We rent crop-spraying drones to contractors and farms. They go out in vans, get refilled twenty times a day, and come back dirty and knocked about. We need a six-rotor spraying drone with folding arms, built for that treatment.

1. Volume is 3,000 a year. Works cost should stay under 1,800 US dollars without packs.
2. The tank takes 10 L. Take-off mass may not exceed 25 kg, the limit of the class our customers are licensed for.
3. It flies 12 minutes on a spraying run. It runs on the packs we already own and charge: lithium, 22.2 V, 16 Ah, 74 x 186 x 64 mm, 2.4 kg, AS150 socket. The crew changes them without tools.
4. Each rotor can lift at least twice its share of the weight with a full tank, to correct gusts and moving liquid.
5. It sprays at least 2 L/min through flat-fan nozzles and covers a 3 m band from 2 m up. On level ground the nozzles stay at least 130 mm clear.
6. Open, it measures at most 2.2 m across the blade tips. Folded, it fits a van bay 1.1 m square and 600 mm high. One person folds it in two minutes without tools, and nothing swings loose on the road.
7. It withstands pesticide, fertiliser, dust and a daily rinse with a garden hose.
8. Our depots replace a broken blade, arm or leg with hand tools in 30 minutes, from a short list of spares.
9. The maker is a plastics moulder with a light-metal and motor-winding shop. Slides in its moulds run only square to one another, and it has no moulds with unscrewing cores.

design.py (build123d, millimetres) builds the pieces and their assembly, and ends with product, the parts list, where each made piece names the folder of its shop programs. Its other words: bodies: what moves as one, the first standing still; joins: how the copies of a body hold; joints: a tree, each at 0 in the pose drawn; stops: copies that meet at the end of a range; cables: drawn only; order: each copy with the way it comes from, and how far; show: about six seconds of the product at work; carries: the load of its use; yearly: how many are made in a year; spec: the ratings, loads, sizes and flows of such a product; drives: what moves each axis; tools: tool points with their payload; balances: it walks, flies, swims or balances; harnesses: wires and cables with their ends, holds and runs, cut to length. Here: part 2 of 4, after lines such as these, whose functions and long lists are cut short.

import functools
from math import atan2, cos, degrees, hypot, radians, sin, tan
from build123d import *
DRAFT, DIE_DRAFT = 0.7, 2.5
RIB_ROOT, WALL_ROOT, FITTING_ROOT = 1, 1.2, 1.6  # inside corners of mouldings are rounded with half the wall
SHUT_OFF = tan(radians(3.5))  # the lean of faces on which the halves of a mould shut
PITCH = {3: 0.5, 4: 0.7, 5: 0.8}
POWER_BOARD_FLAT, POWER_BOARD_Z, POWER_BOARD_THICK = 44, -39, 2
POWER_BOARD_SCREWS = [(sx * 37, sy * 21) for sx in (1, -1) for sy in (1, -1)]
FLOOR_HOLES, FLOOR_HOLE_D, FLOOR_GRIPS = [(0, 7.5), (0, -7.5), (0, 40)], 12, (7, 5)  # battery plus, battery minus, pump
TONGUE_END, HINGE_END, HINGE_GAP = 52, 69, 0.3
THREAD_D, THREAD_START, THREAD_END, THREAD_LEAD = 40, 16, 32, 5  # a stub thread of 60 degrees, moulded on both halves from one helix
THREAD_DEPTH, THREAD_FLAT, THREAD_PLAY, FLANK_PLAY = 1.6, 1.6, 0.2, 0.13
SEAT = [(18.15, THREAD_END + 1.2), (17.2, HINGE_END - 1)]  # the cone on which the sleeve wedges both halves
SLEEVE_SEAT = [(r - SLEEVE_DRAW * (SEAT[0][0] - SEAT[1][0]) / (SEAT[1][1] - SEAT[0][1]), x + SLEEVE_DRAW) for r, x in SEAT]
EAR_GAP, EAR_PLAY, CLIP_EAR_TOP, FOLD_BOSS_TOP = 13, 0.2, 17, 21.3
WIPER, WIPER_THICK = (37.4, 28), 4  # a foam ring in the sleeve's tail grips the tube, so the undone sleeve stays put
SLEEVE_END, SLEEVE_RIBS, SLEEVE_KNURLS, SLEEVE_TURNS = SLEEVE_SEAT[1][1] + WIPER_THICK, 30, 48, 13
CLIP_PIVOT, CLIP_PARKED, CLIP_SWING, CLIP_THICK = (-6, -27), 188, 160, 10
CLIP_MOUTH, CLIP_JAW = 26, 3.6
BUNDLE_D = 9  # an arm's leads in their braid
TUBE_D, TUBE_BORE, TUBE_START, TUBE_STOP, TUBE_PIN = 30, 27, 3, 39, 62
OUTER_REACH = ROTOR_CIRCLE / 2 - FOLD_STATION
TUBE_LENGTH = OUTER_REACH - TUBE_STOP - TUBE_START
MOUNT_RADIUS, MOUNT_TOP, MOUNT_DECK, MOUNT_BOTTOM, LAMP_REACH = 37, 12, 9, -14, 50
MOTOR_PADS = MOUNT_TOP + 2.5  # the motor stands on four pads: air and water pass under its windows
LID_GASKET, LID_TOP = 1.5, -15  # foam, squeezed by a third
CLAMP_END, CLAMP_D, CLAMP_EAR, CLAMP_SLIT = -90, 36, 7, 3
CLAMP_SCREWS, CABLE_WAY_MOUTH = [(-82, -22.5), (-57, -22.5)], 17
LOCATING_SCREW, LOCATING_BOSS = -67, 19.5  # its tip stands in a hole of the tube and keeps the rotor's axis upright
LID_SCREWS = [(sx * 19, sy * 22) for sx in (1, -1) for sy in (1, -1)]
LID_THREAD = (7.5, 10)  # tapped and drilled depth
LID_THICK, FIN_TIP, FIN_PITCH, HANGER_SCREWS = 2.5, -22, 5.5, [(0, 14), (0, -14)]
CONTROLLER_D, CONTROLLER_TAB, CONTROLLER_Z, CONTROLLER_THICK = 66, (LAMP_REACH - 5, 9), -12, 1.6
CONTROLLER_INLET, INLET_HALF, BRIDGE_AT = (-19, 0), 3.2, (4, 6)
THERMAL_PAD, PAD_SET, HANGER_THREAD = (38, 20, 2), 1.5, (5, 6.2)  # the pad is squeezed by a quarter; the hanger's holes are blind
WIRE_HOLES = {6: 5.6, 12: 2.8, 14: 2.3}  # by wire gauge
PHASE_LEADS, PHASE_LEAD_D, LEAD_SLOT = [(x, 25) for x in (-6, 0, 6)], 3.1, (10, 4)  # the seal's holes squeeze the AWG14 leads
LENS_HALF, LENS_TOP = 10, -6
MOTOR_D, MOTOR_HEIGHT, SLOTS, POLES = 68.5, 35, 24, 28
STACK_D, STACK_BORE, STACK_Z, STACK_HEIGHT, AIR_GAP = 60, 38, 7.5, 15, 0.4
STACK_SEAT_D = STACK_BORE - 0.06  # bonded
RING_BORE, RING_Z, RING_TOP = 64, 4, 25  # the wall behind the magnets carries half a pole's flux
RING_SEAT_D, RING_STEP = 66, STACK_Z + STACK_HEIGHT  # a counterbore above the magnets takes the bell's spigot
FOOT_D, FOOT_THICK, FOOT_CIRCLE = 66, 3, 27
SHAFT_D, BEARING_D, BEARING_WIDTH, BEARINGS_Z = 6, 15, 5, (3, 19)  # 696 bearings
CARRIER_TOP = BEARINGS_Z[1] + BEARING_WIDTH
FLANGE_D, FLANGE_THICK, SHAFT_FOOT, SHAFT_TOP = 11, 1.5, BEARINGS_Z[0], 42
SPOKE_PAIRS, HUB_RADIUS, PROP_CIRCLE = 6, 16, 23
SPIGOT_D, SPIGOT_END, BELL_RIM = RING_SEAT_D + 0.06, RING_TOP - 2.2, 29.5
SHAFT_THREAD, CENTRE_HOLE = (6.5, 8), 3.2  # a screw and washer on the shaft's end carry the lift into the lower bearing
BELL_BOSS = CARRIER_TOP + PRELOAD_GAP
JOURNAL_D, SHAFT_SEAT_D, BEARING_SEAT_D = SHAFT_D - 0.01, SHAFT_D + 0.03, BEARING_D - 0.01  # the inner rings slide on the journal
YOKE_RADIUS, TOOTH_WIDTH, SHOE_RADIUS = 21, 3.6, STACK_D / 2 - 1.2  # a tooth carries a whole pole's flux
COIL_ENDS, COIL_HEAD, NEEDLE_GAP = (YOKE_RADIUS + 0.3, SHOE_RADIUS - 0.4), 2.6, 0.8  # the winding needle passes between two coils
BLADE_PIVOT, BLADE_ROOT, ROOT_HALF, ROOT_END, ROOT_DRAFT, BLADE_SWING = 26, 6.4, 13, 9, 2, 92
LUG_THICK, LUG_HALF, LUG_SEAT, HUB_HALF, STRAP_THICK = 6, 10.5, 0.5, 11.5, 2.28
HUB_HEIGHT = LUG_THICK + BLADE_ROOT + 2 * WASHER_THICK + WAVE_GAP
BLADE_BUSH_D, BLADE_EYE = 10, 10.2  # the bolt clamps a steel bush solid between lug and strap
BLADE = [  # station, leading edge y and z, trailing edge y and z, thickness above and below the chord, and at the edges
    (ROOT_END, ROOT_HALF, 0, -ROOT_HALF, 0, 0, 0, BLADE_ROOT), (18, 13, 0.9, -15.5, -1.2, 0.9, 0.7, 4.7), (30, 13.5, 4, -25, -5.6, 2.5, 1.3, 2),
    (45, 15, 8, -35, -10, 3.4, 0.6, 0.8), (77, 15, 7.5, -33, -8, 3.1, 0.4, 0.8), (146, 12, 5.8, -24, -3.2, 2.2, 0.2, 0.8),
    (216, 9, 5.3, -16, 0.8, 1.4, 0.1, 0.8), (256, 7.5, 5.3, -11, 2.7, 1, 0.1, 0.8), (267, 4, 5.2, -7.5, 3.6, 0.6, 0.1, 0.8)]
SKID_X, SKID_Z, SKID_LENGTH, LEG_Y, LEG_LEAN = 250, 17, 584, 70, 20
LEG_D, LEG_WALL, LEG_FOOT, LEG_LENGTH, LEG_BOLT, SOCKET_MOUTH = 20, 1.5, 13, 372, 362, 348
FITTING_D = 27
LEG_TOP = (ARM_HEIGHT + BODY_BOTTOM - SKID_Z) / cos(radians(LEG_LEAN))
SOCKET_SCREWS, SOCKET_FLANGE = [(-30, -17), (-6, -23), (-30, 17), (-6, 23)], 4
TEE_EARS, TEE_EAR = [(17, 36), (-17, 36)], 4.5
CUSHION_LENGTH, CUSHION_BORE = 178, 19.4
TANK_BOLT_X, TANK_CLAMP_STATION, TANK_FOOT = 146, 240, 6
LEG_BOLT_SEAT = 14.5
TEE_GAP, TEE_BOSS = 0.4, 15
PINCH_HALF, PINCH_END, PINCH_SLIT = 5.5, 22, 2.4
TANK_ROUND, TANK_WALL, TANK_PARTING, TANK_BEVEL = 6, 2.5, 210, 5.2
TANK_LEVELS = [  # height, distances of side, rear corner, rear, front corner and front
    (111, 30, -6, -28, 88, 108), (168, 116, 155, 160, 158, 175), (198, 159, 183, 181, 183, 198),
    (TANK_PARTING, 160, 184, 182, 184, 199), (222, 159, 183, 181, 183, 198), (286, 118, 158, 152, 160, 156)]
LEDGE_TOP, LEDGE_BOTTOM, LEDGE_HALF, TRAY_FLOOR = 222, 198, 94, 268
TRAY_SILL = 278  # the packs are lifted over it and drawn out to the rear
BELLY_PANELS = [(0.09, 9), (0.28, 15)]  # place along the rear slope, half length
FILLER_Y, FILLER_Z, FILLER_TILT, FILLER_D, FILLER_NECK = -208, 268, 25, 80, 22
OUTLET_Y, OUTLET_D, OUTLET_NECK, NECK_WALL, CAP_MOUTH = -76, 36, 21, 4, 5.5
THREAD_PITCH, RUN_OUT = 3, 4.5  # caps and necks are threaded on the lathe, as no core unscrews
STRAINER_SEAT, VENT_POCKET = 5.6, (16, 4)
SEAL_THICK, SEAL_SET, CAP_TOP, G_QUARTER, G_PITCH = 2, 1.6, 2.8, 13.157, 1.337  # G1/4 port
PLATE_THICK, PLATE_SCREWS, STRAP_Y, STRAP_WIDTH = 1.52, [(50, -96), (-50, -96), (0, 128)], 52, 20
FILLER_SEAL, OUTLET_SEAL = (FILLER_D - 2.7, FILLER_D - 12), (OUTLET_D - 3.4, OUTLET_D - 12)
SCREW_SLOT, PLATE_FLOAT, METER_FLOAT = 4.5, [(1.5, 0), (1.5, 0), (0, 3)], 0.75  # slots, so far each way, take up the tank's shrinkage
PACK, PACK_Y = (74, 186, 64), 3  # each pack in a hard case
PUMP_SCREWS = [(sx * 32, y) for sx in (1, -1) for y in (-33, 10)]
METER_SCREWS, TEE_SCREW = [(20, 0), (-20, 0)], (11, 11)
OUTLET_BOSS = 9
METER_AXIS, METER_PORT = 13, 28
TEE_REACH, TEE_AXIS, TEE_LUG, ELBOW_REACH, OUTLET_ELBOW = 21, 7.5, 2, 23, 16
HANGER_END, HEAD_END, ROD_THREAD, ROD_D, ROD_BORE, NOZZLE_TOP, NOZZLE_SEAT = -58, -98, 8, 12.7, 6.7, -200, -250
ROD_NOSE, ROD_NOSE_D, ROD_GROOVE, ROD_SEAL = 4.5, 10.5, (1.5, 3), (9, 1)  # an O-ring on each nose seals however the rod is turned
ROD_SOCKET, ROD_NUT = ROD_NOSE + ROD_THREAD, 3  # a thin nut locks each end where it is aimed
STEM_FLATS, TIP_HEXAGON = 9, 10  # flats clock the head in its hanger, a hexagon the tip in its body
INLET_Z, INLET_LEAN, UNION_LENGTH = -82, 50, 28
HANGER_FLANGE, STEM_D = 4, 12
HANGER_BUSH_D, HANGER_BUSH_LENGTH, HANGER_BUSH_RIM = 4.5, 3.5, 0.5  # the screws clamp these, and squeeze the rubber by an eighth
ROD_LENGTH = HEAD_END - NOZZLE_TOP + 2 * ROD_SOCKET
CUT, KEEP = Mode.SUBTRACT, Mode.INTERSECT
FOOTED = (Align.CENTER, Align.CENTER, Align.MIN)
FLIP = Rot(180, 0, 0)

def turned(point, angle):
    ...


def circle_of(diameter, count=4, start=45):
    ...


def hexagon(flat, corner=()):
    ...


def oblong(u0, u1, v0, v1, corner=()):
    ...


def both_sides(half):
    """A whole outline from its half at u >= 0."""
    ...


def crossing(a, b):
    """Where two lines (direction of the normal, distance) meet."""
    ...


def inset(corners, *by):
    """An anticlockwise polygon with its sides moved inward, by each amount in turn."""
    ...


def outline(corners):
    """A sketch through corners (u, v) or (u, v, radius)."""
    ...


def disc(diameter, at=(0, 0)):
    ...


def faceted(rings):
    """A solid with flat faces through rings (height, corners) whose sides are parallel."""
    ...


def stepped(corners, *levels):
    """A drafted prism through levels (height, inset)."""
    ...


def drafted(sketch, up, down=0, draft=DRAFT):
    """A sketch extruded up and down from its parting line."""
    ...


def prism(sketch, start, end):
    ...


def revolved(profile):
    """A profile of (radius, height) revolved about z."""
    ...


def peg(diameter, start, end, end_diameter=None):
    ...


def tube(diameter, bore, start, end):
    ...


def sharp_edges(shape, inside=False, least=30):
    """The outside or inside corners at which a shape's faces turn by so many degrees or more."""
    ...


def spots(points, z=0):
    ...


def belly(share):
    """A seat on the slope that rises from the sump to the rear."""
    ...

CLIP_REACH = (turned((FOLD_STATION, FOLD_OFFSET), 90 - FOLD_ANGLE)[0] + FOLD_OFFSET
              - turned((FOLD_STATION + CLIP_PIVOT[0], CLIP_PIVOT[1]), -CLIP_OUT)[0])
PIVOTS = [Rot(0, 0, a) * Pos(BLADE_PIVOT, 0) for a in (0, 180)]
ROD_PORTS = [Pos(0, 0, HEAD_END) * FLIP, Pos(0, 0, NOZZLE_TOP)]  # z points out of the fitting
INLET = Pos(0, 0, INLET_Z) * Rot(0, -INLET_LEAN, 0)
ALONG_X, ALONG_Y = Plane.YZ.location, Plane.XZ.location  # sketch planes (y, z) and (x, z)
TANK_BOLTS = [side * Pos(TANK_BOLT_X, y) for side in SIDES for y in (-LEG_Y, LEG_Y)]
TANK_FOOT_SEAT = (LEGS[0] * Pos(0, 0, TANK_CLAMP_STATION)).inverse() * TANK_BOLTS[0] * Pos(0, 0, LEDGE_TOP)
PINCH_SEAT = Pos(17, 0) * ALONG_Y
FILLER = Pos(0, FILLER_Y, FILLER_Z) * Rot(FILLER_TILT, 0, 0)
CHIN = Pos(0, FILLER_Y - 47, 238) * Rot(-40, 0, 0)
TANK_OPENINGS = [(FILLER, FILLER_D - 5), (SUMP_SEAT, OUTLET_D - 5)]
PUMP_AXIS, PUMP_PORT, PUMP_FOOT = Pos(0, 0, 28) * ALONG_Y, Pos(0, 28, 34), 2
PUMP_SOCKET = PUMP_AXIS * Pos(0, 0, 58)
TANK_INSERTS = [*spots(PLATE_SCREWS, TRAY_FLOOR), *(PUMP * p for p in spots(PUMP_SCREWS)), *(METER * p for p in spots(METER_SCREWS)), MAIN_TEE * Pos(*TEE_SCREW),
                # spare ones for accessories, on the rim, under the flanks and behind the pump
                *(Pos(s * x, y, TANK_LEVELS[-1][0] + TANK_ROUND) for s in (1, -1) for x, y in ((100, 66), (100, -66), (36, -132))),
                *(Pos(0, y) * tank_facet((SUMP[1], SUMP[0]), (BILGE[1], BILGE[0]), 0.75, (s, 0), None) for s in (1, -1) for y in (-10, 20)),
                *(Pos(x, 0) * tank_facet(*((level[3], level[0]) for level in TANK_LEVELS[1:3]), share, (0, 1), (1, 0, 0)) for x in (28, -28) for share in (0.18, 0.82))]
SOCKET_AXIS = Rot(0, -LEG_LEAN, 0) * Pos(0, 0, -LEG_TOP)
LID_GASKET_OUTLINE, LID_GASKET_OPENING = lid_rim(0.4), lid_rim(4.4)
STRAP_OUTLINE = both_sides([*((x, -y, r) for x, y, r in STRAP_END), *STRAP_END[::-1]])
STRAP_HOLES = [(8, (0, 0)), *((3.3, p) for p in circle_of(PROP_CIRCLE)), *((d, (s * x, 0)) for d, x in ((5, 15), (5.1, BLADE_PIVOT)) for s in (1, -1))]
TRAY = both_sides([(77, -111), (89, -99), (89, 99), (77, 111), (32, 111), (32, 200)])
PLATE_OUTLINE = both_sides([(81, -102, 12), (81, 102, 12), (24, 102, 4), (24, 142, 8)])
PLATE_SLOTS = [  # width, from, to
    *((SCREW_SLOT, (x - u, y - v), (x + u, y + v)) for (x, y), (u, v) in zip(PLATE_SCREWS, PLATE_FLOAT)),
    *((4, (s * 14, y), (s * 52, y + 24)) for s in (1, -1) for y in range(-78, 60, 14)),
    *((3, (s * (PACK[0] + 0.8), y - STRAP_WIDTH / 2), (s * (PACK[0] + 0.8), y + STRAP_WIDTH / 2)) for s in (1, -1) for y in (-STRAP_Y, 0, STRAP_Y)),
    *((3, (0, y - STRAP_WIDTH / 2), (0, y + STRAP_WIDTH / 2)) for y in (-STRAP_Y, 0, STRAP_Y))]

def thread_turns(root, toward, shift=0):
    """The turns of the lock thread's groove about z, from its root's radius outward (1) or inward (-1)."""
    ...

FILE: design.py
def make_lock_sleeve(threaded=True):
    grip_end, crest, tail = TONGUE_END + 2, THREAD_D / 2 - THREAD_DEPTH, SLEEVE_SEAT[1][1]
    with BuildPart() as sleeve:
        add(revolved([(THREAD_D / 2 + 0.6, THREAD_START), (23.4, THREAD_START), (23.1, SLEEVE_SEAT[0][1]), (22.2, grip_end), (21, grip_end + 4),
                      (20.7, SLEEVE_END - 0.6), (20, SLEEVE_END), (WIPER[0] / 2 + 0.05, SLEEVE_END), (WIPER[0] / 2, tail),
                      *SLEEVE_SEAT[::-1], (crest, SLEEVE_SEAT[0][1]), (crest + 0.18, THREAD_START + 2)]))
        if threaded:
            # half a turn out of step with the barrel's groove, and ending in a relief
            add(peg(THREAD_D + 0.2, SEAT[0][1], SLEEVE_SEAT[0][1]), mode=CUT)
            for turn in thread_turns(THREAD_D / 2, -1, FLANK_PLAY - 1):
                add(Rot(0, 0, 180 - 360 / THREAD_LEAD) * turn, mode=CUT)
        with PolarLocations(0, SLEEVE_RIBS):
            add(faceted([(THREAD_START, oblong(21.5, 24.8, -1.5, 1.5)), (grip_end - 6, oblong(21.5, 24.2, -1.1, 1.1)), (grip_end - 2, oblong(21.5, 22.1, -1, 1))]))
        with PolarLocations(0, SLEEVE_KNURLS):
            add(stepped(oblong(20.3, 22, -0.6, 0.6), (SLEEVE_END - 7, 0.1), (SLEEVE_END, 0)), mode=CUT)
    return sleeve.part


def make_sleeve_wiper():
    return ring(*WIPER, WIPER_THICK)


def make_parking_clip():
    half, jaw = EAR_GAP - EAR_PLAY, TUBE_D / 2
    with BuildSketch() as side:
        add(outline([(0, -half + 0.3), (22, -half + 0.3, 30), (36, -10, 30), (CLIP_REACH - 8, -15.5), (CLIP_REACH - 8, 15.5), (36, 10, 30),
                     (22, half - 0.3, 30), (0, half - 0.3)]))
        with Locations((CLIP_REACH, 0)):
            Circle(jaw + CLIP_JAW)
            add(outline([(5, -17), (9.2, -16), (14, -18), (15, -15.8), (15, 15.8), (14, 18), (9.2, 16), (5, 17)]))
            Circle(jaw, mode=CUT)
            # the mouth is narrower than the tube, with a lead-in
            add(outline([(0, -CLIP_MOUTH / 2), (8.5, -CLIP_MOUTH / 2), (20, -18.4), (20, 18.4), (8.5, CLIP_MOUTH / 2), (0, CLIP_MOUTH / 2)]), mode=CUT)
    with BuildPart() as clip:
        add(ALONG_Y * drafted(side.face(), CLIP_THICK / 2 - 0.5, CLIP_THICK / 2 - 0.5, 1))
        Cylinder(CLIP_THICK / 2, 2 * EAR_GAP - 0.08)
        Hole(1.6)
        # rib pockets in both faces
        with Locations(ALONG_Y, FLIP * ALONG_Y):
            for side in (1, -1):
                for k, height in enumerate((9.6, 9.6, 8.2, 7.6, 8.6)):
                    add(Pos(7.8 + 10 * k, side * (0.8 + height / 2)) * stepped(oblong(-4.2, 4.2, -height / 2, height / 2), (1.2, 0.15), (CLIP_THICK / 2, 0)), mode=CUT)
                add(Pos(54.8, side * 10.8) * peg(2.8, 1.2, CLIP_THICK / 2, 3), mode=CUT)
    return clip.part


def make_outer_arm():
    with BuildPart() as arm:
        add(ALONG_X * tube(TUBE_D, TUBE_BORE, 0, TUBE_LENGTH))
        # both holes are drilled in one jig
        add([Pos(x - TUBE_START, 0) * peg(3.1, 10, 20) for x in (TUBE_PIN, OUTER_REACH + LOCATING_SCREW)], mode=CUT)
    return arm.part


# ---------------------------------------------------------------- propulsion

def mount_plan(wall=0):
    with BuildSketch() as plan:
        Circle(MOUNT_RADIUS - wall)
        add(outline([(20, wall - 23), (LAMP_REACH - wall, wall - 15, 4 - wall), (LAMP_REACH - wall, 15 - wall, 4 - wall), (20, 23 - wall)]))
        fillet([v for v in plan.vertices() if 25 < v.X < 35 and abs(v.Y) > 10], 6 + wall)
    return plan.face()


def mount_room():
    return Pos(0, 0, MOUNT_BOTTOM) * drafted(mount_plan(2.8), MOUNT_DECK - MOUNT_BOTTOM, draft=2)


def lens_notch():
    return stepped(oblong(LAMP_REACH - 5, LAMP_REACH + 3, -LENS_HALF, LENS_HALF), (MOUNT_BOTTOM, 0), (LENS_TOP, 0.6))


def clamp_core():
    """The cored seat for the arm, with its lead-in, and the cable way behind it."""
    r = TUBE_D / 2
    return ALONG_X * revolved([(0, CLAMP_END), (r + 0.6, CLAMP_END), (r - 0.2, CLAMP_END + 0.8), (r - 1.3, -TUBE_STOP - 0.3),
                               (CABLE_WAY_MOUTH / 2, -TUBE_STOP - 0.3), (CABLE_WAY_MOUTH / 2 - 0.5, -30), (0, -30)])


def mount_shoulder(wall=0):
    """What the slope over the lamp's nose takes away."""
    return revolved([(MOUNT_RADIUS - 0.2 - wall, MOUNT_TOP + 1), (MOUNT_RADIUS + 0.6 - wall, 7 - wall), (58, -2 - wall), (58, MOUNT_TOP + 1)])


def clamp_slit(reach=30):
    return ALONG_Y * stepped(oblong(CLAMP_END - 2, -49, -CLAMP_SLIT / 2, CLAMP_SLIT / 2), (12, 0.2), (reach, 0.8 - reach / 20))


def lead_slot(grow=0):
    x, y = (half + grow for half in LEAD_SLOT)
    return outline(oblong(-x, x, -y, y, (y - 0.5,)))


def make_motor_mount(drilled=True):
    with BuildPart() as room:
        add(mount_room())
        add(mount_shoulder(2.8), mode=CUT)
        # posts that the lid's screws draw the board against
        for x, y in LID_SCREWS:
            add(Pos(x, y, MOUNT_DECK) * Rot(0, 0, degrees(atan2(y, x))) * drafted(outline([(-3.8, -3.8, 3.7), (8, -3.8), (8, 3.8), (-3.8, 3.8, 3.7)]),
                                                                                  0, MOUNT_DECK - CONTROLLER_Z - CONTROLLER_THICK, 2), mode=CUT)
    with BuildPart() as clamp:
        add(ALONG_X * peg(CLAMP_D, CLAMP_END, -30))
        add(stepped(oblong(CLAMP_END - 5, -34.6, -30, 30), (-19, 1), (0, 0), (19, 1)), mode=KEEP)
        # a step clears the lid's rim
        add(stepped(oblong(-MOUNT_RADIUS, -30, -20, 20), (-19, -0.3), (MOUNT_BOTTOM, 0)), mode=CUT)
        add(Pos(LOCATING_SCREW, 0) * peg(7.4, TUBE_D / 2, LOCATING_BOSS, 6.8))
        add(drafted(outline([(-48, -10), (-24, -25), (-24, 25), (-48, 10)]), MOUNT_DECK, MOUNT_DECK, DIE_DRAFT))
        add(drafted(outline(oblong(CLAMP_END + 2, -51, -27.5, -12, (4,))), CLAMP_EAR, CLAMP_EAR, DIE_DRAFT))
        # cooling ribs along the closed side
        with Locations(*[(CLAMP_END + 3 + k * FIN_PITCH, 0) for k in range(8)]):
            add(faceted([(-14, oblong(-0.7, 0.7, 5, 16)), (0, oblong(-1.3, 1.3, 5, 21.5)), (14, oblong(-0.7, 0.7, 5, 16))]))
    with BuildPart() as mount:
        add(drafted(mount_plan(), MOUNT_TOP, -MOUNT_BOTTOM, 1.5))
        add(mount_shoulder(), mode=CUT)
        add(clamp.part)
        add([room.part, lens_notch(), clamp_slit()], mode=CUT)
        add(clamp_core(), mode=CUT)
        # windows over the tube
        with Locations(*[(LOCATING_SCREW + x, 0, 19) for x in (-9.5, 9.5)]):
            add(drafted(outline(oblong(-5, 5, -7, 7, (4,))), 0, 7, 5), mode=CUT)
        add(Pos(*PHASE_LEADS[1], MOUNT_TOP) * drafted(lead_slot(), 0, MOUNT_TOP - MOUNT_DECK, 5), mode=CUT)
        with Locations(*circle_of(FOOT_CIRCLE)):
            add(peg(8.6, MOUNT_TOP, MOTOR_PADS, 8))
            add(peg(3.3, MOUNT_DECK, MOTOR_PADS, 3.8), mode=CUT)
        if drilled:
            add(ALONG_X * peg(TUBE_D, CLAMP_END, -TUBE_STOP), mode=CUT)  # for a 30 mm tube
            add(Pos(LOCATING_SCREW, 0) * peg(3, 10, LOCATING_BOSS), mode=CUT)
            with Locations(*spots(LID_SCREWS, CONTROLLER_Z + CONTROLLER_THICK)):
                add(tapped(3, *LID_THREAD), mode=CUT)
            with Locations(*CLAMP_SCREWS):
                add([peg(3.4, 0, CLAMP_EAR), peg(3, 0, -CLAMP_EAR)], mode=CUT)
    return mount.part


def tapped(diameter, thread, depth):
    """A blind tapped hole that goes up from z = 0."""
    core = (diameter - PITCH[diameter]) / 2
    return revolved([(0, 0), (diameter / 2, 0), (diameter / 2, thread), (core, thread), (core, depth), (0, depth + core * tan(radians(31)))])


def make_controller_lid(drilled=True):
    under = LID_TOP - LID_THICK
    with BuildPart() as lid:
        with GridLocations(FIN_PITCH, 0, 11, 1):
            add(stepped(oblong(-1.1, 1.1, -40, 40), (FIN_TIP, 0.4), (under, 0)))
        add(peg(2 * MOUNT_RADIUS - 2, under, FIN_TIP, 2 * MOUNT_RADIUS - 5), mode=KEEP)
        for x, y in LID_SCREWS:
            add(Pos(x, y * 1.25) * stepped(oblong(-5, 5, -10, 10), (FIN_TIP, -0.4), (under, 0)), mode=CUT)
        add(Pos(0, 0, LID_TOP) * drafted(mount_plan(0.4), 0, LID_THICK, DIE_DRAFT))
        # a pedestal presses the thermal pad against the bridges
        x, y = (size / 2 + 0.5 for size in THERMAL_PAD[:2])
        add(Pos(*BRIDGE_AT, LID_TOP) * drafted(outline(oblong(-x, x, -y, y, (1,))), CONTROLLER_Z - PAD_SET - LID_TOP, draft=5))
        with Locations(*LID_SCREWS):
            add(peg(6.8, LID_TOP, CONTROLLER_Z, 6.4))
            Hole(1.7)
        with Locations(*HANGER_SCREWS):
            add([peg(7, under, FIN_TIP, 6.2), peg(7, LID_TOP, CONTROLLER_Z - PAD_SET, 6.2)])
            if drilled:
                add(Pos(0, 0, FIN_TIP) * tapped(3, *HANGER_THREAD), mode=CUT)
    return lid.part


def make_lid_gasket():
    with BuildPart() as gasket:
        extrude(outline(LID_GASKET_OUTLINE), LID_GASKET)
        extrude(outline(LID_GASKET_OPENING), LID_GASKET, mode=CUT)
    return gasket.part


def make_lead_seal():  # keeps spray off the controller
    with BuildPart() as seal:
        add(drafted(lead_slot(0.2), MOUNT_TOP - MOUNT_DECK, draft=1))
        add(drafted(lead_slot(1), 0, 1, 1))
        with Locations(*[(x, 0) for x, _ in PHASE_LEADS]):
            Hole(PHASE_LEAD_D / 2)
    return seal.part


def make_lamp_lens():
    height = LENS_TOP - MOUNT_BOTTOM
    with BuildPart() as lens:
        add(stepped(both_sides([(LENS_HALF - 0.05, 0.05), (LENS_HALF - 0.65, height - 0.05)]), (-2.4, 0), (0, 0.05), (0.8, 0.8)))
    return lens.part


def make_controller_board():  # varnished and sealed in by gaskets
    with BuildPart() as board:
        with BuildSketch():
            Circle(CONTROLLER_D / 2)
            add(outline(oblong(0, CONTROLLER_TAB[0], -CONTROLLER_TAB[1], CONTROLLER_TAB[1])))
            with Locations(*LID_SCREWS):
                Circle(1.6, mode=CUT)
            with Locations(*PHASE_LEADS):
                Circle(WIRE_HOLES[14] / 2, mode=CUT)
            with Locations(CONTROLLER_INLET), GridLocations(0, 2 * INLET_HALF, 1, 2):
                Circle(WIRE_HOLES[12] / 2, mode=CUT)
        extrude(amount=CONTROLLER_THICK)
    return board.part


def make_power_board():
    with BuildPart() as board:
        extrude(outline(hexagon(POWER_BOARD_FLAT)), POWER_BOARD_THICK)
        with Locations(*POWER_BOARD_SCREWS):
            Hole(1.6)
        with Locations(*FLOOR_HOLES[:2]):
            Hole(WIRE_HOLES[6] / 2)
    return board.part


def sector(inner, outer, inner_half, outer_half, corner):
    """A window between two radii, so many degrees to each side of x."""
    with BuildSketch() as window:
        with BuildLine():
            ThreePointArc(*[turned((outer, 0), a) for a in (-outer_half, 0, outer_half)])
            ThreePointArc(*[turned((inner, 0), a) for a in (-inner_half, 0, inner_half)])
            for s in (1, -1):
                Line(turned((inner, 0), s * inner_half), turned((outer, 0), s * outer_half))
        make_face()
        fillet(window.vertices(), corner)
    return window.face()


def make_stator_carrier(drilled=True):
    seat, bore, top = STACK_SEAT_D / 2, BEARING_SEAT_D / 2, STACK_Z + STACK_HEIGHT
    low, high = BEARINGS_Z[0] + BEARING_WIDTH, BEARINGS_Z[1]
    with BuildPart() as carrier:
        add(revolved([(0, 0), (FOOT_D / 2, 0), (FOOT_D / 2 - 0.1, FOOT_THICK), (seat + 1.3, FOOT_THICK), (seat + 1.1, STACK_Z), (seat, STACK_Z),
                      (seat, top - 0.5), (seat - 0.5, top),
                      (seat - 1.8, top), (seat - 2.6, FOOT_THICK), (10.1, FOOT_THICK), (9.3, CARRIER_TOP), (0, CARRIER_TOP)]))
        with PolarLocations(FOOT_CIRCLE / 2, 4, 45):
            add(stepped(oblong(-4.6, 4.2, -3.3, 3.3), (FOOT_THICK, 0), (7, 0.3)))
            if drilled:
                Hole(1.5)
        # cooling windows; the phase leads leave by one of the outer ones
        with PolarLocations(0, 4):
            add(Pos(0, 0, FOOT_THICK) * drafted(sector(21, 30, 34, 37, 2), 0, FOOT_THICK, 5), mode=CUT)
            add(Pos(0, 0, FOOT_THICK) * drafted(sector(10.8, 15.8, 22, 26, 1.5), 0, FOOT_THICK, 5), mode=CUT)
        add(revolved([(0, 0), (bore + 0.4, 0), (bore, 0.4), (bore, low), (bore - 1, low), (bore - 1, high), (bore, high), (bore, CARRIER_TOP - 0.4),
                      (bore + 0.4, CARRIER_TOP), (0, CARRIER_TOP)]), mode=CUT)
    return carrier.part


def make_bell(drilled=True):
    rim, spigot, top = MOTOR_D / 2, SPIGOT_D / 2, MOTOR_HEIGHT
    with BuildPart() as bell:
        add(revolved([(SHAFT_D / 2, BELL_BOSS), (4.3, BELL_BOSS), (5.6, BELL_BOSS + 1.5), (6, top - 2.5), (HUB_RADIUS - 0.5, top - 2.5),
                      (spigot - 2.2, BELL_RIM - 2.3), (spigot - 1.8, SPIGOT_END),
                      (spigot - 0.3, SPIGOT_END), (spigot, SPIGOT_END + 0.3), (spigot, RING_TOP), (rim, RING_TOP),
                      (rim - 0.2, BELL_RIM), (rim - 2, BELL_RIM), (HUB_RADIUS, top), (SHAFT_D / 2, top)]))
        with PolarLocations(PROP_CIRCLE / 2, 4, 45):
            add(peg(6.8, top - 2.5, top - 6, 6.3))
            if drilled:
                Hole(1.5)
        # twelve spokes in pairs, and four openings in the raised hub
        with PolarLocations(0, SPOKE_PAIRS):
            add(Pos(0, 0, top) * drafted(sector(17.2, 30.8, 17, 15.5, 1.8), 0, 9, 3), mode=CUT)
        with PolarLocations(0, SPOKE_PAIRS, 180 / SPOKE_PAIRS):
            add(Pos(0, 0, top) * drafted(sector(19, 30.8, 8, 11.5, 1.8), 0, 9, 3), mode=CUT)
        with PolarLocations(0, 4):
            add(Pos(0, 0, top) * drafted(sector(7.6, 14.4, 24, 27, 2.3), 0, 3, 5), mode=CUT)
    return bell.part


def make_flux_ring():
    with BuildPart() as ring:
        Cylinder(MOTOR_D / 2, RING_TOP - RING_Z, align=FOOTED)
        with Locations((0, 0, RING_TOP - RING_Z)):
            CounterBoreHole(RING_BORE / 2, RING_SEAT_D / 2, RING_TOP - RING_STEP)
        chamfer(ring.edges().group_by(Axis.Z)[-1].sort_by(SortBy.RADIUS)[0], 0.3)
    return ring.part


def make_motor_shaft():
    r, stub, flange, top = JOURNAL_D / 2, SHAFT_D / 2, FLANGE_D / 2 - 0.015, MOTOR_HEIGHT + FLANGE_THICK
    with BuildPart() as shaft:
        add(revolved([(0, SHAFT_FOOT + CENTRE_HOLE), (CENTRE_HOLE * tan(radians(30)), SHAFT_FOOT), (r - 0.4, SHAFT_FOOT), (r, SHAFT_FOOT + 0.4),
                      (r, BELL_BOSS + 0.5), (SHAFT_SEAT_D / 2, BELL_BOSS + 1), (SHAFT_SEAT_D / 2, MOTOR_HEIGHT), (flange, MOTOR_HEIGHT),
                      (flange, top - 0.3), (flange - 0.3, top), (stub, top), (stub, SHAFT_TOP - 0.4), (stub - 0.4, SHAFT_TOP), (0, SHAFT_TOP)]))
        add(Pos(0, 0, SHAFT_FOOT) * tapped(3, *SHAFT_THREAD), mode=CUT)
    return shaft.part


def make_stator_stack():
    with BuildPart() as stack:
        with BuildSketch():
            Circle(STACK_D / 2)
            Circle(SHOE_RADIUS, mode=CUT)
            with PolarLocations(SHOE_RADIUS, SLOTS, 180 / SLOTS):
                Rectangle(4, 1.8, mode=CUT)
            Circle(YOKE_RADIUS)
            with PolarLocations((YOKE_RADIUS + SHOE_RADIUS) / 2, SLOTS):
                Rectangle(SHOE_RADIUS - YOKE_RADIUS + 1, TOOTH_WIDTH)
            Circle(STACK_BORE / 2, mode=CUT)
        extrude(amount=STACK_HEIGHT)
    return stack.part


def make_winding():
    flank = radians(180 / SLOTS)
    with BuildPart() as coil:
        # a coil widens outward with its slots
        for radius in COIL_ENDS:
            half = radius * tan(flank) - NEEDLE_GAP / 2 / cos(flank)
            with BuildSketch(Plane.YZ.offset(radius)):
                add(outline(oblong(-half, half, -COIL_HEAD, STACK_HEIGHT + COIL_HEAD, (2,))))
        loft(ruled=True)
        Box(STACK_D, TOOTH_WIDTH, STACK_HEIGHT, align=FOOTED, mode=CUT)
    with BuildPart() as winding:
        with PolarLocations(0, SLOTS):
            add(coil.part)
        # the links from coil to coil
        add(tube(53, 47, -3.4, -2))
    return winding.part


def make_magnet_set():
    with BuildPart() as magnets:
        add(tube(RING_BORE - 0.1, STACK_D + 2 * AIR_GAP, -1, STACK_HEIGHT))
        with PolarLocations(STACK_D / 2, POLES):
            Box(6, 1.2, STACK_HEIGHT, align=FOOTED, mode=CUT)
    return magnets.part


def make_blade_hub(stock=0):
    """With stock on its level faces, it is the undrilled casting."""
    foot, reach = Pos(0, 0, -stock), BLADE_PIVOT + LUG_HALF
    with BuildPart() as hub:
        extrude(foot * outline(oblong(-reach, reach, -LUG_HALF, LUG_HALF, (LUG_HALF - 0.5,))), LUG_THICK - LUG_SEAT + stock, taper=DIE_DRAFT)
        extrude(foot * outline(oblong(-HUB_HALF, HUB_HALF, -HUB_HALF, HUB_HALF, (3,))), HUB_HEIGHT + 2 * stock, taper=1.2)
        with Locations(*PIVOTS):
            add(peg(2 * LUG_HALF - 1.4, LUG_THICK - LUG_SEAT, LUG_THICK + stock, 2 * LUG_HALF - 1.6))
        add(peg(FLANGE_D - 0.6, -stock, HUB_HEIGHT - 2, FLANGE_D - 2), mode=CUT)
        if not stock:
            Hole(FLANGE_D / 2)
            with Locations(*circle_of(PROP_CIRCLE)):
                Hole(1.6)
            with Locations(*PIVOTS):
                Hole(2.5)
    return hub.part


def make_hub_strap():
    with BuildPart() as strap:
        extrude(outline(STRAP_OUTLINE), STRAP_THICK)
        for diameter, at in STRAP_HOLES:
            with Locations(at):
                Hole(diameter / 2)
    return strap.part


def blade_rows(count=46):
    """BLADE at even stations, on curves that never overshoot its rows."""
    rates = [[(v - u) / (b[0] - a[0]) for u, v in zip(a, b)] for a, b in zip(BLADE, BLADE[1:])]
    level = [1] + [0] * (len(BLADE[0]) - 1)  # the neck leaves the root without a kink
    slopes = [level, *([2 * p * q / (p + q) if p * q > 0 else 0 for p, q in zip(a, b)] for a, b in zip(rates, rates[1:])), rates[-1]]
    rows = []
    for i in range(count):
        x = BLADE[0][0] + (BLADE[-1][0] - BLADE[0][0]) * i / (count - 1)
        k = sum(row[0] < x for row in BLADE[1:-1])
        h = BLADE[k + 1][0] - BLADE[k][0]
        t = (x - BLADE[k][0]) / h
        rows.append([(1 + 2 * t) * (1 - t) ** 2 * a + t * (1 - t) ** 2 * h * p + t * t * (3 - 2 * t) * b + t * t * (t - 1) * h * q
                     for a, b, p, q in zip(BLADE[k], BLADE[k + 1], slopes[k], slopes[k + 1])])
    return rows


def blade_section(row, hand):
    x, lead_y, lead_z, trail_y, trail_z, above, below, edge = row
    aerofoil = [(0, 0), (0.06, 0.5), (0.18, 0.88), (0.35, 1), (0.6, 0.8), (0.82, 0.42), (1, 0)]
    lean = edge / 2 * tan(radians(ROOT_DRAFT))
    top, bottom = ([(x, hand * (lead_y - lean + s * (trail_y - lead_y + 2 * lean)), lead_z + s * (trail_z - lead_z) + way * (edge / 2 + f * rise)) for s, f in aerofoil]
                   for way, rise in ((1, above), (-1, below)))
    nose, tail = (x, hand * lead_y, lead_z), (x, hand * trail_y, trail_z)
    curves = [Edge.make_spline(side, parameters=[s for s, _ in aerofoil]) for side in (top, bottom)]
    return Wire([curves[0], Edge.make_line(top[-1], tail), Edge.make_line(tail, bottom[-1]), curves[1], Edge.make_line(bottom[0], nose), Edge.make_line(nose, top[0])])


def blade(hand):
    with BuildPart() as built:
        add(drafted(outline(oblong(-ROOT_HALF, 3 * ROOT_HALF, -ROOT_HALF, ROOT_HALF, (ROOT_HALF - 1,))), BLADE_ROOT / 2, BLADE_ROOT / 2, ROOT_DRAFT))
        split(bisect_by=Plane.YZ.offset(ROOT_END), keep=Keep.BOTTOM)
        add(Solid.make_loft([blade_section(row, hand) for row in blade_rows()]))
        Cylinder(BLADE_EYE / 2, BLADE_ROOT, mode=CUT)
    return built.part


def make_blade_ccw():
    return blade(1)


def make_blade_cw():
    return blade(-1)

# ---------------------------------------------------------------- landing gear

def make_leg_socket(drilled=True):
    end = LEG_FOOT + LEG_LENGTH
    flange = [(-37, -23, 6), (-7, -29), (2, -29, 6), (16.6, -12, 8), (18.4, 0), (16.6, 12, 8), (2, 29, 6), (-7, 29), (-37, 23, 6), (-38, 0)]
    with BuildPart() as socket:
        add(prism(outline(flange), -SOCKET_FLANGE - 1, 15))
        add(ALONG_X * prism(outline([(-32, -SOCKET_FLANGE - 0.46), (32, -SOCKET_FLANGE + 0.14), (32, 16), (-32, 16)]), -40, 20), mode=KEEP)
        # tube and gusset are blended into the flange on one side of the parting, and mirrored
        add(SOCKET_AXIS * peg(FITTING_D, SOCKET_MOUTH, LEG_TOP + 6))
        fillet(sharp_edges(socket.part, inside=True), FITTING_ROOT)
        add(ALONG_Y * drafted(outline([(-35, -3), (2, -40), (4, -3)]), 1.5, 1.5, 2))
        fillet([e for e in sharp_edges(socket.part, inside=True, least=60) if (e @ 0.5).Y > 0], WALL_ROOT)
        split(bisect_by=Plane.XZ, keep=Keep.BOTTOM)
        mirror(about=Plane.XZ)
        add(SOCKET_AXIS * Pos(0, 0, LEG_BOLT) * ALONG_Y * drafted(disc(10), LEG_BOLT_SEAT, LEG_BOLT_SEAT))
        Box(100, 100, 30, align=FOOTED, mode=CUT)
        add(SOCKET_AXIS * revolved([(0, SOCKET_MOUTH), (LEG_D / 2 + 1, SOCKET_MOUTH), (LEG_D / 2 + 0.44, SOCKET_MOUTH + 0.7), (LEG_D / 2 + 0.1, end),
                                    (LEG_D / 2 - 1.3, end), (LEG_D / 2 - 1.5, LEG_TOP + 6), (0, LEG_TOP + 6)]), mode=CUT)
        if drilled:
            add(SOCKET_AXIS * Pos(0, 0, LEG_BOLT) * ALONG_Y * peg(4.3, -20, 20), mode=CUT)
            with Locations(*SOCKET_SCREWS):
                Cylinder(2.25, 12, mode=CUT)
    return socket.part


def make_leg():
    with BuildPart() as leg:
        add(tube(LEG_D, LEG_D - 2 * LEG_WALL, 0, LEG_LENGTH))
        add(Pos(0, 0, LEG_BOLT - LEG_FOOT) * ALONG_Y * peg(4.2, -LEG_D, LEG_D), mode=CUT)
    return leg.part


def make_skid():
    with BuildPart() as skid:
        add(ALONG_Y * tube(LEG_D, LEG_D - 2 * LEG_WALL, -SKID_LENGTH / 2, SKID_LENGTH / 2))
        with Locations((0, LEG_Y), (0, -LEG_Y)):
            add(ALONG_X * peg(3.2, -LEG_D, LEG_D), mode=CUT)
    return skid.part


def make_tee_half():
    with BuildPart() as tee:
        add([ALONG_Y * peg(FITTING_D, -22, 22), peg(FITTING_D - 0.4, 0, 50)])
        add(ALONG_X * stepped(oblong(-20, 20, -20, 46), (0, 0), (15, 0.4)), mode=KEEP)
        add(ALONG_X * drafted(outline(both_sides([(19, 8), (14.5, 22, 8), (21.9, 31, 4), (21.9, 42, 4)])), TEE_EAR, draft=2))
        add(ALONG_X * peg(9, 0, TEE_BOSS, 8))
        split(bisect_by=Plane.YZ.offset(TEE_GAP))
        add([ALONG_Y * peg(LEG_D, -25, 25), ALONG_X * peg(3.4, 0, 20)], mode=CUT)
        add([peg(LEG_D, LEG_FOOT, 50), peg(LEG_D - 3, 0, LEG_FOOT)], mode=CUT)
        add([ALONG_X * at * peg(3.4, 0, 10) for at in spots(TEE_EARS)], mode=CUT)
        add([ALONG_X * at * peg(9.2, TEE_EAR, 20, 9.8) for at in spots(TEE_EARS)], mode=CUT)
    return tee.part


def pinch_ears():
    """Both ears of a tank clamp, before the slit parts them; their ends lean."""
    return faceted([(z, oblong(8, PINCH_END - z * SHUT_OFF, by - PINCH_HALF, PINCH_HALF - by)) for z, by in ((-14, -0.11), (6, 0.08))])


def make_tank_clamp(drilled=True):
    with BuildPart() as foot:
        add(stepped(oblong(-36, -8, -7.5, 7.5), (-14, 0), (14, 0.3)))
        add(TANK_FOOT_SEAT * ALONG_Y * prism(outline([(-7.5, 0), (30, 0), (30, 24), (8, 24), (-7.5, TANK_FOOT + 2)]), -10, 10), mode=KEEP)
        # the nut lies between two gussets, which keep it from turning
        add(TANK_FOOT_SEAT * stepped(oblong(-12, 30, -4.1, 4.1), (TANK_FOOT, 0), (26, -0.3)), mode=CUT)
    with BuildPart() as clamp:
        add(peg(FITTING_D + 0.3, -14, 14, FITTING_D - 0.3))
        add(pinch_ears())
        add(foot.part)
        add(revolved([(0, -15), (LEG_D / 2 + 0.14, -15), (LEG_D / 2, 0), (LEG_D / 2 + 0.14, 15), (0, 15)]), mode=CUT)
        add(stepped(oblong(5, 25, -PINCH_SLIT / 2, PINCH_SLIT / 2), (-15, -0.15), (0, 0), (15, -0.15)), mode=CUT)
        if drilled:
            add([PINCH_SEAT * peg(3.4, -10, 10), TANK_FOOT_SEAT * peg(5.5, 0, TANK_FOOT)], mode=CUT)
    return clamp.part


def make_skid_cushion():
    with BuildPart() as cushion:
        add(tube(2 * SKID_Z, CUSHION_BORE, -CUSHION_LENGTH, 0))
    return cushion.part


def make_skid_plug():
    stem = LEG_D / 2 - LEG_WALL + 0.35
    with BuildPart() as plug:
        add(revolved([(0, 0), (stem - 3.2, 0), (stem - 3, -14), (stem - 1, -14), (stem, -12), (stem, 0), (SKID_Z - 0.5, 0), (SKID_Z - 0.5, 4, 2.5), (0, 4)]))
    return plug.part


# ---------------------------------------------------------------- tank and spray

def ledge(level, back, end, end_back):
    """The recess over or under a ledge, with bevelled corners."""
    near, far = ([(x, 12 - half), (x + 12, -half), (190, -half), (190, half), (x + 12, half), (x, half - 12)] for x, half in ((back, LEDGE_HALF), (end_back, LEDGE_HALF + 3)))
    return faceted([(level, inset(near, TANK_BEVEL)), (level + (TANK_BEVEL if end > level else -TANK_BEVEL), near), (end, far)])


@functools.cache
def tank_core():
    rings = []
    for z, side, rear_corner, rear, front_corner, front in TANK_LEVELS:
        sides = list(zip(range(0, 360, 45), (side, rear_corner, rear, rear_corner, side, front_corner, front, front_corner)))
        rings.append((z, [crossing(sides[k - 1], s) for k, s in enumerate(sides)]))
    top, floor = TANK_LEVELS[-1][0], TRAY_FLOOR - TANK_ROUND
    with BuildPart() as nose:
        plan = outline([(-72, -140), (-52, FILLER_Y - 47, 46), (52, FILLER_Y - 47, 46), (72, -140)])
        add([Pos(0, 0, TANK_PARTING) * drafted(plan, top - TANK_PARTING, draft=7), Pos(0, 0, TANK_PARTING) * drafted(plan, 0, 60, 20)])
        split(bisect_by=Plane(FILLER).offset(-TANK_ROUND), keep=Keep.BOTTOM)
        split(bisect_by=Plane(CHIN))
    with BuildPart() as core:
        add([faceted(rings), nose.part])
        # tray for the packs, open to the rear
        add(stepped(TRAY, (floor, TANK_BEVEL), (floor + TANK_BEVEL, 0), (top + 1, -2.5)), mode=CUT)
        sill = TRAY_SILL - TANK_ROUND
        add(ALONG_Y * prism(outline(both_sides([(PACK[0] + 4, sill), (PACK[0] + 9, sill + 5), (PACK[0] + 12, top + 1)])), -80, -200), mode=CUT)
        # a ledge along each side takes the leg clamps
        with PolarLocations(0, 2):
            add(ledge(LEDGE_TOP - TANK_ROUND, 127, top + 1, 108), mode=CUT)
            add(ledge(LEDGE_BOTTOM + TANK_ROUND, 126, 170, 122), mode=CUT)
    return core.part.solid()


@functools.cache
def tank_form(wall=0):
    """The tank's outer body, or with its wall the room inside, before the openings are cut."""
    with BuildPart() as form:
        add(tank_core().offset_3d(None, TANK_ROUND - wall, kind=Kind.ARC))
        # channels for the straps
        for y in (STRAP_Y, -STRAP_Y):
            add(Pos(0, y, TRAY_FLOOR - wall) * stepped(oblong(-80, 80, -16, 16), (-2.5, 2.5 - wall / 2.5), (0, -wall / 2.5)), mode=CUT)
        # sunk panels stiffen the belly
        for share, half in BELLY_PANELS:
            add(belly(share) * Pos(0, 0, -wall) * stepped(oblong(-14, 14, -half, half), (-3, 3 - wall / 2.5), (0.5, -0.5 - wall / 2.5)), mode=CUT)
        with Locations(*TANK_BOLTS):
            add(peg(7 + 2 * wall, LEDGE_BOTTOM - 1, LEDGE_TOP + 1), mode=CUT)
        with Locations(*TANK_INSERTS):
            add(revolved([(0, 1), (2.5 + wall, 1), (2.5 + wall, -8 - wall, 1.5 + wall), (0, -8 - wall)]), mode=CUT)
    return form.part


def make_tank():  # holds 11.5 litres to the filler's lip; without baffles
    with BuildPart() as tank:
        add(tank_form())
        add(tank_form(TANK_WALL), mode=CUT)
        add([seat * peg(diameter, -2 * TANK_WALL, 1) for seat, diameter in TANK_OPENINGS], mode=CUT)
    return tank.part


def minor(thread):
    return thread - 1.083 * THREAD_PITCH


def neck(thread, length, spigot):  # spin-welded on, as no thread can leave the tank's two-part mould
    r, lip, bore = thread / 2, minor(thread) / 2 - 0.25, thread / 2 - NECK_WALL
    crest = length + SEAL_SET - RUN_OUT - 2.5
    with BuildPart() as built:
        add(revolved([(bore - 0.74 + spigot / 100, -spigot), (r - 2.63 - spigot / 100, -spigot), (r - 2.6, 0), (r + 3, 0), (r + 2.96, 1.4), (r + 2, 2), (r + 0.07, 2), (r - 0.08, crest), (lip, crest + 1),
                      (lip - 0.08, length), (bore + 0.2, length), (bore + 0.13, length - STRAINER_SEAT), (bore - 0.9, length - STRAINER_SEAT)]))
    return built.part


def make_filler_neck():
    return neck(FILLER_D, FILLER_NECK, 10)


def make_outlet_neck():
    return neck(OUTLET_D, OUTLET_NECK, 2)


def screw_cap(thread, depth, lobes):
    """A cap whose inside roof lies on z = 0, with lobes to grip."""
    r, land = thread / 2, minor(thread) / 2
    with BuildPart() as cap:
        add(revolved([(0, 0), (land - 0.07, 0), (land, -RUN_OUT), (r, -RUN_OUT), (r, CAP_MOUTH - depth), (r + 0.8, -depth), (r + 2.6, -depth),
                      (r + 2.2, CAP_TOP, 1.5), (0, CAP_TOP)]))
        with PolarLocations(0, lobes):
            add(Pos(0, 0, -depth) * drafted(sector(r + 1.2, r + 4.2, 120 / lobes, 90 / lobes, 1), depth + 1, draft=1.2))
    return cap.part


def make_filler_cap():
    with BuildPart() as cap:
        add(screw_cap(FILLER_D, FILLER_NECK - 2, 12))
        # raised rim, three spokes and the vent's boss
        add(peg(FILLER_D, CAP_TOP, CAP_TOP + 1.2, FILLER_D - 2))
        with PolarLocations(0, 3, 90):
            add(Pos(0, 0, CAP_TOP + 1.2) * drafted(sector(14, 35, 42, 52, 3), 0, 1.5, 20), mode=CUT)
        add(peg(22, CAP_TOP, CAP_TOP + 4, 21))
        add([peg(VENT_POCKET[0], 0, VENT_POCKET[1], VENT_POCKET[0] - 1), peg(1.5, 0, 10)], mode=CUT)
    return cap.part


def make_outlet_cap(drilled=True):
    with BuildPart() as cap:
        add(screw_cap(OUTLET_D, OUTLET_NECK - 2, 8))
        add(peg(20, CAP_TOP, OUTLET_BOSS, 19.5))
        add(peg(11.4, 0, OUTLET_BOSS, 11.1), mode=CUT)
        if drilled:
            Hole(G_QUARTER / 2)
    return cap.part


def make_filler_seal():
    return ring(*FILLER_SEAL, SEAL_THICK)


def make_outlet_seal():
    return ring(*OUTLET_SEAL, SEAL_THICK)


def make_battery_plate():
    with BuildPart() as plate:
        with BuildSketch():
            add(outline(PLATE_OUTLINE))
            for width, a, b in PLATE_SLOTS:
                SlotCenterPoint(((a[0] + b[0]) / 2, (a[1] + b[1]) / 2), b, width, mode=CUT)
        extrude(amount=PLATE_THICK)
    return plate.part


def make_lance_hanger():
    with BuildPart() as hanger:
        add(prism(outline(oblong(-11, 11, -19, 19, (9,))), FIN_TIP - HANGER_FLANGE, FIN_TIP))
        add(peg(20, FIN_TIP - HANGER_FLANGE, HANGER_END, 18))
        add(peg(STEM_D - 0.5, FIN_TIP, HANGER_END) & prism(outline(oblong(-STEM_D, STEM_D, 0.2 - STEM_FLATS / 2, STEM_FLATS / 2 - 0.2)), HANGER_END, FIN_TIP), mode=CUT)
        with Locations(*HANGER_SCREWS):
            Hole(1.6)
    return hanger.part


def make_lance_rod():  # M12 x 1 at both ends
    nose, root, shoulder = ROD_NOSE_D / 2, ROD_SEAL[0] / 2, ROD_SOCKET + ROD_NUT + 3
    end = [(ROD_BORE / 2, 0), (nose - 0.4, 0), (nose, 0.4), (nose, ROD_GROOVE[0]), (root, ROD_GROOVE[0]), (root, ROD_GROOVE[1]), (nose, ROD_GROOVE[1]),
           (nose, ROD_NOSE), (6, ROD_NOSE + 6 - nose), (6, shoulder), (ROD_D / 2, shoulder + 0.35)]
    with BuildPart() as rod:
        add(revolved([*end, *((r, ROD_LENGTH - z) for r, z in reversed(end))]))
    return rod.part


# ---------------------------------------------------------------- bought parts

def ring(diameter, bore, height):
    with BuildPart() as built:
        Cylinder(diameter / 2, height, align=FOOTED)
        Hole(bore / 2)
    return built.part


def wave_washer(diameter, bore, thickness, gap):
    """Two waves, drawn 0.1 into both faces that they press."""
    rise = gap + 0.2 - thickness
    rims = [Edge.make_spline([(*turned((d / 2, 0), a), rise * (1 + cos(radians(2 * a))) / 2 - 0.1) for a in range(0, 360, 15)], periodic=True) for d in (bore, diameter)]
    with BuildPart() as washer:
        add(Solid.extrude(Face.make_surface_from_curves(*rims), (0, 0, thickness)))
    return washer.part


def socket_screw(diameter, length, head, key):
    r, top = diameter / 2, head[-1][1]
    with BuildPart() as screw:
        add(revolved([(0, -length), (r - 0.35, -length), (r, 0.35 - length), (r, 0), *head, (0, top)]))
        add(prism(outline(hexagon(key / 2)), 0.45 * top, top), mode=CUT)
    return screw.part


def cap_screw(diameter, length):  # ISO 4762
    head, key = {3: (5.5, 2.5), 4: (7, 3), 5: (8.5, 4)}[diameter]
    return socket_screw(diameter, length, [(head / 2, 0), (head / 2, diameter - 0.3), (head / 2 - 0.3, diameter)], key)


def button_screw(diameter, length):  # ISO 7380
    r, high = 0.95 * diameter, 0.55 * diameter
    return socket_screw(diameter, length, [(r, 0), (r, 0.15 * high), (0.8 * r, 0.6 * high), (0.45 * r, high)], {3: 2, 4: 2.5, 5: 3}[diameter])


def make_board_screw():
    return socket_screw(2.9, 9.5, [(2.75, 0), (2.75, 1.4), (1.8, 2.4)], 2)


def lock_nut(diameter):  # ISO 10511
    flats, body, height = {3: (5.5, 2.4, 4), 4: (7, 3.2, 5), 5: (8, 4.7, 6.2)}[diameter]
    with BuildPart() as nut:
        with BuildSketch():
            RegularPolygon(flats / 2, 6, major_radius=False)
        extrude(amount=body)
        add(peg(flats - 0.4, body, height, 0.8 * flats))
        Hole(diameter / 2)
    return nut.part


def insert(diameter, length):
    with BuildPart() as built:
        add(tube(diameter + 1, diameter, -length, 0))
    return built.part


def make_tube_pin():  # ISO 2338
    with BuildPart() as pin:
        Cylinder(1.5, 5, align=FOOTED)
    return pin.part


def make_thermal_pad():
    with BuildPart() as pad:
        Box(*THERMAL_PAD, align=FOOTED)
    return pad.part


def make_cable_bush():
    with BuildPart() as bush:
        add([tube(CABLE_WAY_MOUTH + 5, BUNDLE_D, -2, 0), tube(CABLE_WAY_MOUTH + 0.5, BUNDLE_D, 0, 3)])
    return bush.part


def make_edge_bush():  # keeps the leads off the tube's cut edge as the arm folds
    r = TUBE_BORE / 2
    with BuildPart() as bush:
        add(revolved([(r - 1.5, -1.8, 1.6), (r + 1.2, -1.8), (r + 1.2, 0), (r - 0.03, 0), (r - 0.03, 5.5), (r - 0.5, 6.2), (r - 1.5, 6.2, 0.8)]))
    return bush.part


def make_hanger_bush():
    with BuildPart() as bush:
        add([tube(HANGER_BUSH_D, 3.2, -HANGER_BUSH_LENGTH, 0), tube(7.5, 3.2, -HANGER_BUSH_LENGTH - HANGER_BUSH_RIM, -HANGER_BUSH_LENGTH)])
    return bush.part


def grommet(hole, bore, wall):
    r, lip = hole / 2, hole / 2 + min(1.2, bore / 8)
    with BuildPart() as built:
        add(revolved([(bore / 2, -wall - 1.5), (lip, -wall - 1.5), (lip, -wall), (r, -wall), (r, 0), (lip, 0), (lip, 1.5), (bore / 2, 1.5)]))
    return built.part


def module(width, length, height, corner=3, servo=(), latching=()):
    """The case of a bought electronic unit, standing on z = 0, with sockets for servo plugs and JST GH 6."""
    with BuildPart() as case:
        with BuildSketch():
            RectangleRounded(width, length, corner)
        extrude(amount=height)
        chamfer(case.edges().group_by(Axis.Z)[-1], 1)
        for ports, size in ((servo, (8, 2.9, 12.4)), (latching, (9.2, 4.6, 6.4))):
            for at in ports:
                with Locations(at):
                    Box(*size, mode=CUT)
    return case.part


def make_battery():
    with BuildPart() as pack:
        Box(*PACK, align=FOOTED)
        fillet(pack.edges().filter_by(Axis.Y), 4)
    return pack.part


def make_battery_strap():
    with BuildPart() as strap:
        for grow, mode in ((1.5, Mode.ADD), (0, CUT)):
            x, low, high = PACK[0] + grow, -PLATE_THICK - grow, PACK[2] + grow
            add(ALONG_Y * prism(outline(both_sides([(x, low), (x, high, 4 + grow)])), -STRAP_WIDTH / 2, STRAP_WIDTH / 2), mode=mode)
    return strap.part


def make_pump():  # 123 x 76 x 52
    with BuildPart() as pump:
        extrude(outline(oblong(-38, 38, -46, 20, (5,))), PUMP_FOOT)
        add(prism(outline(oblong(-14, 14, -44, 18)), 0, 10))
        add(PUMP_AXIS * revolved([(0, 0), (24, 0), (24, 40), (23.5, 40), (23.5, 52, 2), (0, 52)]))
        add([PUMP_AXIS * Pos(x, -12) * peg(7, -4, 50) for x in (22, -22)])
        add(prism(outline(oblong(-22, 22, 0, 44, (6,))), 4, 48))
        add(prism(outline(both_sides([(15, 5, 5), (10, 38, 6)])), 48, 52))
        # valve chambers, and the screws of head and pressure switch
        add([Pos(s * 4.5, 26) * Rot(0, 0, -s * 8) * prism(outline(oblong(-2.5, 2.5, -8, 8, (2.4,))), 52, 53) for s in (1, -1)])
        add(prism(outline(oblong(-10, 10, 8, 15, (3,))), 52, 53))
        add([at * peg(5, 0, 1.8, 4) for at in (*spots(both_sides([(18, 5), (17, 26), (0, 41)]), 48), Pos(0, 66, 44))])
        add(prism(outline(oblong(-18, 18, 40, 71, (3,))), 12, 44))
        add(PUMP_PORT * ALONG_X * peg(10, -46, 46))
        add(PUMP_SOCKET * prism(outline(oblong(-14.5, 14.5, -8, 8, (2,))), -12, 0))  # Superseal
        add([PUMP_PORT * ALONG_X * peg(6.5, -46, 46), PUMP_AXIS * peg(30.6, 3.9, 36.1), PUMP_AXIS * peg(6.05, -12, 52)], mode=CUT)
        add(PUMP_SOCKET * prism(outline(oblong(-13.2, 13.2, -6.7, 6.7, (1,))), -12, 0), mode=CUT)
        add([PUMP_SOCKET * Pos(x, 0) * peg(2, -13, -0.5) for x in (-9, -3, 3, 9)])
        with Locations(*PUMP_SCREWS):
            Cylinder(2.5, 3 * PUMP_FOOT, mode=CUT)
            with GridLocations(0, 12, 1, 2):
                Cylinder(1.8, 3 * PUMP_FOOT, mode=CUT)
    return pump.part


def make_pump_rotor():
    with BuildPart() as rotor:
        add([peg(30, 4, 36), peg(6, -11, 44)])
    return rotor.part


def make_flow_meter():
    with BuildPart() as meter:
        extrude(outline(oblong(-25, 25, -6, 6, (5,))), PUMP_FOOT)
        add(revolved([(0, 0), (15.5, 0), (15.5, 23, 2), (0, 23)]))
        # the cover's seam and screw lugs
        add(tube(32, 30, 20.6, 21), mode=CUT)
        add([at * peg(5, 14, 22) for at in spots(circle_of(31))])
        add(Pos(0, 0, METER_AXIS) * ALONG_Y * peg(14, -METER_PORT, METER_PORT))
        add(Pos(0, 0, METER_AXIS) * ALONG_Y * peg(6.5, -METER_PORT, METER_PORT), mode=CUT)
        with BuildSketch(), Locations(*METER_SCREWS):
            SlotCenterToCenter(2 * METER_FLOAT, SCREW_SLOT)
        extrude(amount=PUMP_FOOT, mode=CUT)
    return meter.part


def push_in(diameter, reach):
    """One leg of a push-in fitting along z, with its release ring."""
    r = diameter / 2
    return revolved([(0, 0), (r - 1.5, 0), (r - 1.5, r), (r, r + 1), (r, reach - 4), (r - 2, reach - 4), (r - 2, reach - 2), (r, reach - 2), (r, reach), (0, reach)])


def make_hose_tee():
    legs = [Pos(0, 0, TEE_AXIS) * Rot(0, 0, a) * ALONG_X for a in (0, 90, 180)]
    with BuildPart() as tee:
        extrude(outline(oblong(-6, 6, -6, 6)), 2 * TEE_AXIS - 1)
        extrude(outline(oblong(-6, 16, -6, 16, (4,))), TEE_LUG)
        add([leg * push_in(13.5, TEE_REACH) for leg in legs])
        add([legs[0] * peg(5.5, -TEE_REACH, TEE_REACH), legs[1] * peg(5, 0, TEE_REACH)], mode=CUT)
        with Locations(TEE_SCREW):
            Hole(2.15)
    return tee.part


def make_pump_elbow():
    with BuildPart() as elbow:
        Box(15, 15, 15)
        fillet(elbow.edges(), 3)
        add([leg * push_in(17, ELBOW_REACH) for leg in (Rot(0, -90, 0), Rot(-90, 0, 0))])
        add([Rot(0, -90, 0) * peg(10, 10, ELBOW_REACH), Rot(0, -90, 0) * peg(7, -3.5, 10), Rot(-90, 0, 0) * peg(6.5, 0, ELBOW_REACH)], mode=CUT)
    return elbow.part


def make_outlet_elbow():
    with BuildPart() as elbow:
        add([peg(G_QUARTER, -8, 0), prism(outline(hexagon(8.5)), 0, 5), revolved([(0, 5), (7.5, 5), (7.5, OUTLET_ELBOW + 8, 3), (0, OUTLET_ELBOW + 8)])])
        add(Pos(0, 0, OUTLET_ELBOW) * ALONG_X * push_in(17, ELBOW_REACH))
        add([peg(8, -8, OUTLET_ELBOW + 4), Pos(0, 0, OUTLET_ELBOW) * ALONG_X * peg(6.5, 0, ELBOW_REACH)], mode=CUT)
    return elbow.part


def strainer(diameter, depth):
    r = diameter / 2
    with BuildPart() as basket:
        add(revolved([(0, -depth), (r - 4, -depth), (r - 1, -5), (r, -5), (r, 0), (r - 2, 0), (r - 2, -5), (r - 4.8, 1 - depth), (0, 1 - depth)]))
        with GridLocations(3, 0, int(r / 2.6), 1):
            Box(1.4, r, 3 * depth, mode=CUT)
    return basket.part


def rod_port():
    """The socket for a rod's end: thread, lead-in and the O-ring's bore, with a turn to spare for aiming."""
    seal = ROD_NOSE_D / 2 + 0.05
    return revolved([(0, 0), (6, 0), (6, -ROD_THREAD - 0.5), (seal, -ROD_THREAD - 1.3), (seal, -ROD_SOCKET - 0.8), (0, -ROD_SOCKET - 0.8)])


def make_rod_seal():
    with BuildPart() as seal:
        Torus(sum(ROD_SEAL) / 2, ROD_SEAL[1] / 2)
    return seal.part


def make_rod_nut():
    with BuildPart() as nut:
        extrude(outline(hexagon(7.5, (1,))), ROD_NUT)
        Hole(6)
    return nut.part


def make_vent_valve():  # lets air in as the tank empties, and no liquid out
    with BuildPart() as valve:
        add(peg(VENT_POCKET[0] - 0.1, -3, 0, VENT_POCKET[0] - 0.7))
        add(faceted([(-11, oblong(-4, 4, -0.6, 0.6)), (-3, oblong(-3.5, 3.5, -3, 3))]))
        add(faceted([(-11, oblong(-3, 3, -0.02, 0.02)), (-3, oblong(-2.7, 2.7, -2.2, 2.2)), (0, oblong(-2.7, 2.7, -2.2, 2.2))]), mode=CUT)
    return valve.part


def make_lance_head():
    barbs = [(STEM_D / 2 + out, HANGER_END + z + up) for z in (18, 12, 6) for out, up in ((0, 4), (0.5, 0), (0, 0))]
    with BuildPart() as head:
        add(revolved([(0, HANGER_END + 24), (STEM_D / 2 - 1, HANGER_END + 24), *barbs, (STEM_D / 2, HANGER_END),
                      (8.5, HANGER_END), (8, HEAD_END), (0, HEAD_END)]))
        add(INLET * peg(8, 0, 26))
        with PolarLocations(0, 2):
            add(prism(outline(oblong(-STEM_D, STEM_D, STEM_FLATS / 2, STEM_D)), HANGER_END, FIN_TIP), mode=CUT)
        add([ROD_PORTS[0] * rod_port(), peg(7, HEAD_END, INLET_Z + 4), INLET * peg(5, 0, 26)], mode=CUT)
    return head.part


def make_hose_union():
    with BuildPart() as union:
        add([push_in(13.5, UNION_LENGTH / 2), FLIP * push_in(13.5, UNION_LENGTH / 2)])
        add([peg(5, -UNION_LENGTH, UNION_LENGTH), peg(8, -UNION_LENGTH, -5)], mode=CUT)
    return union.part
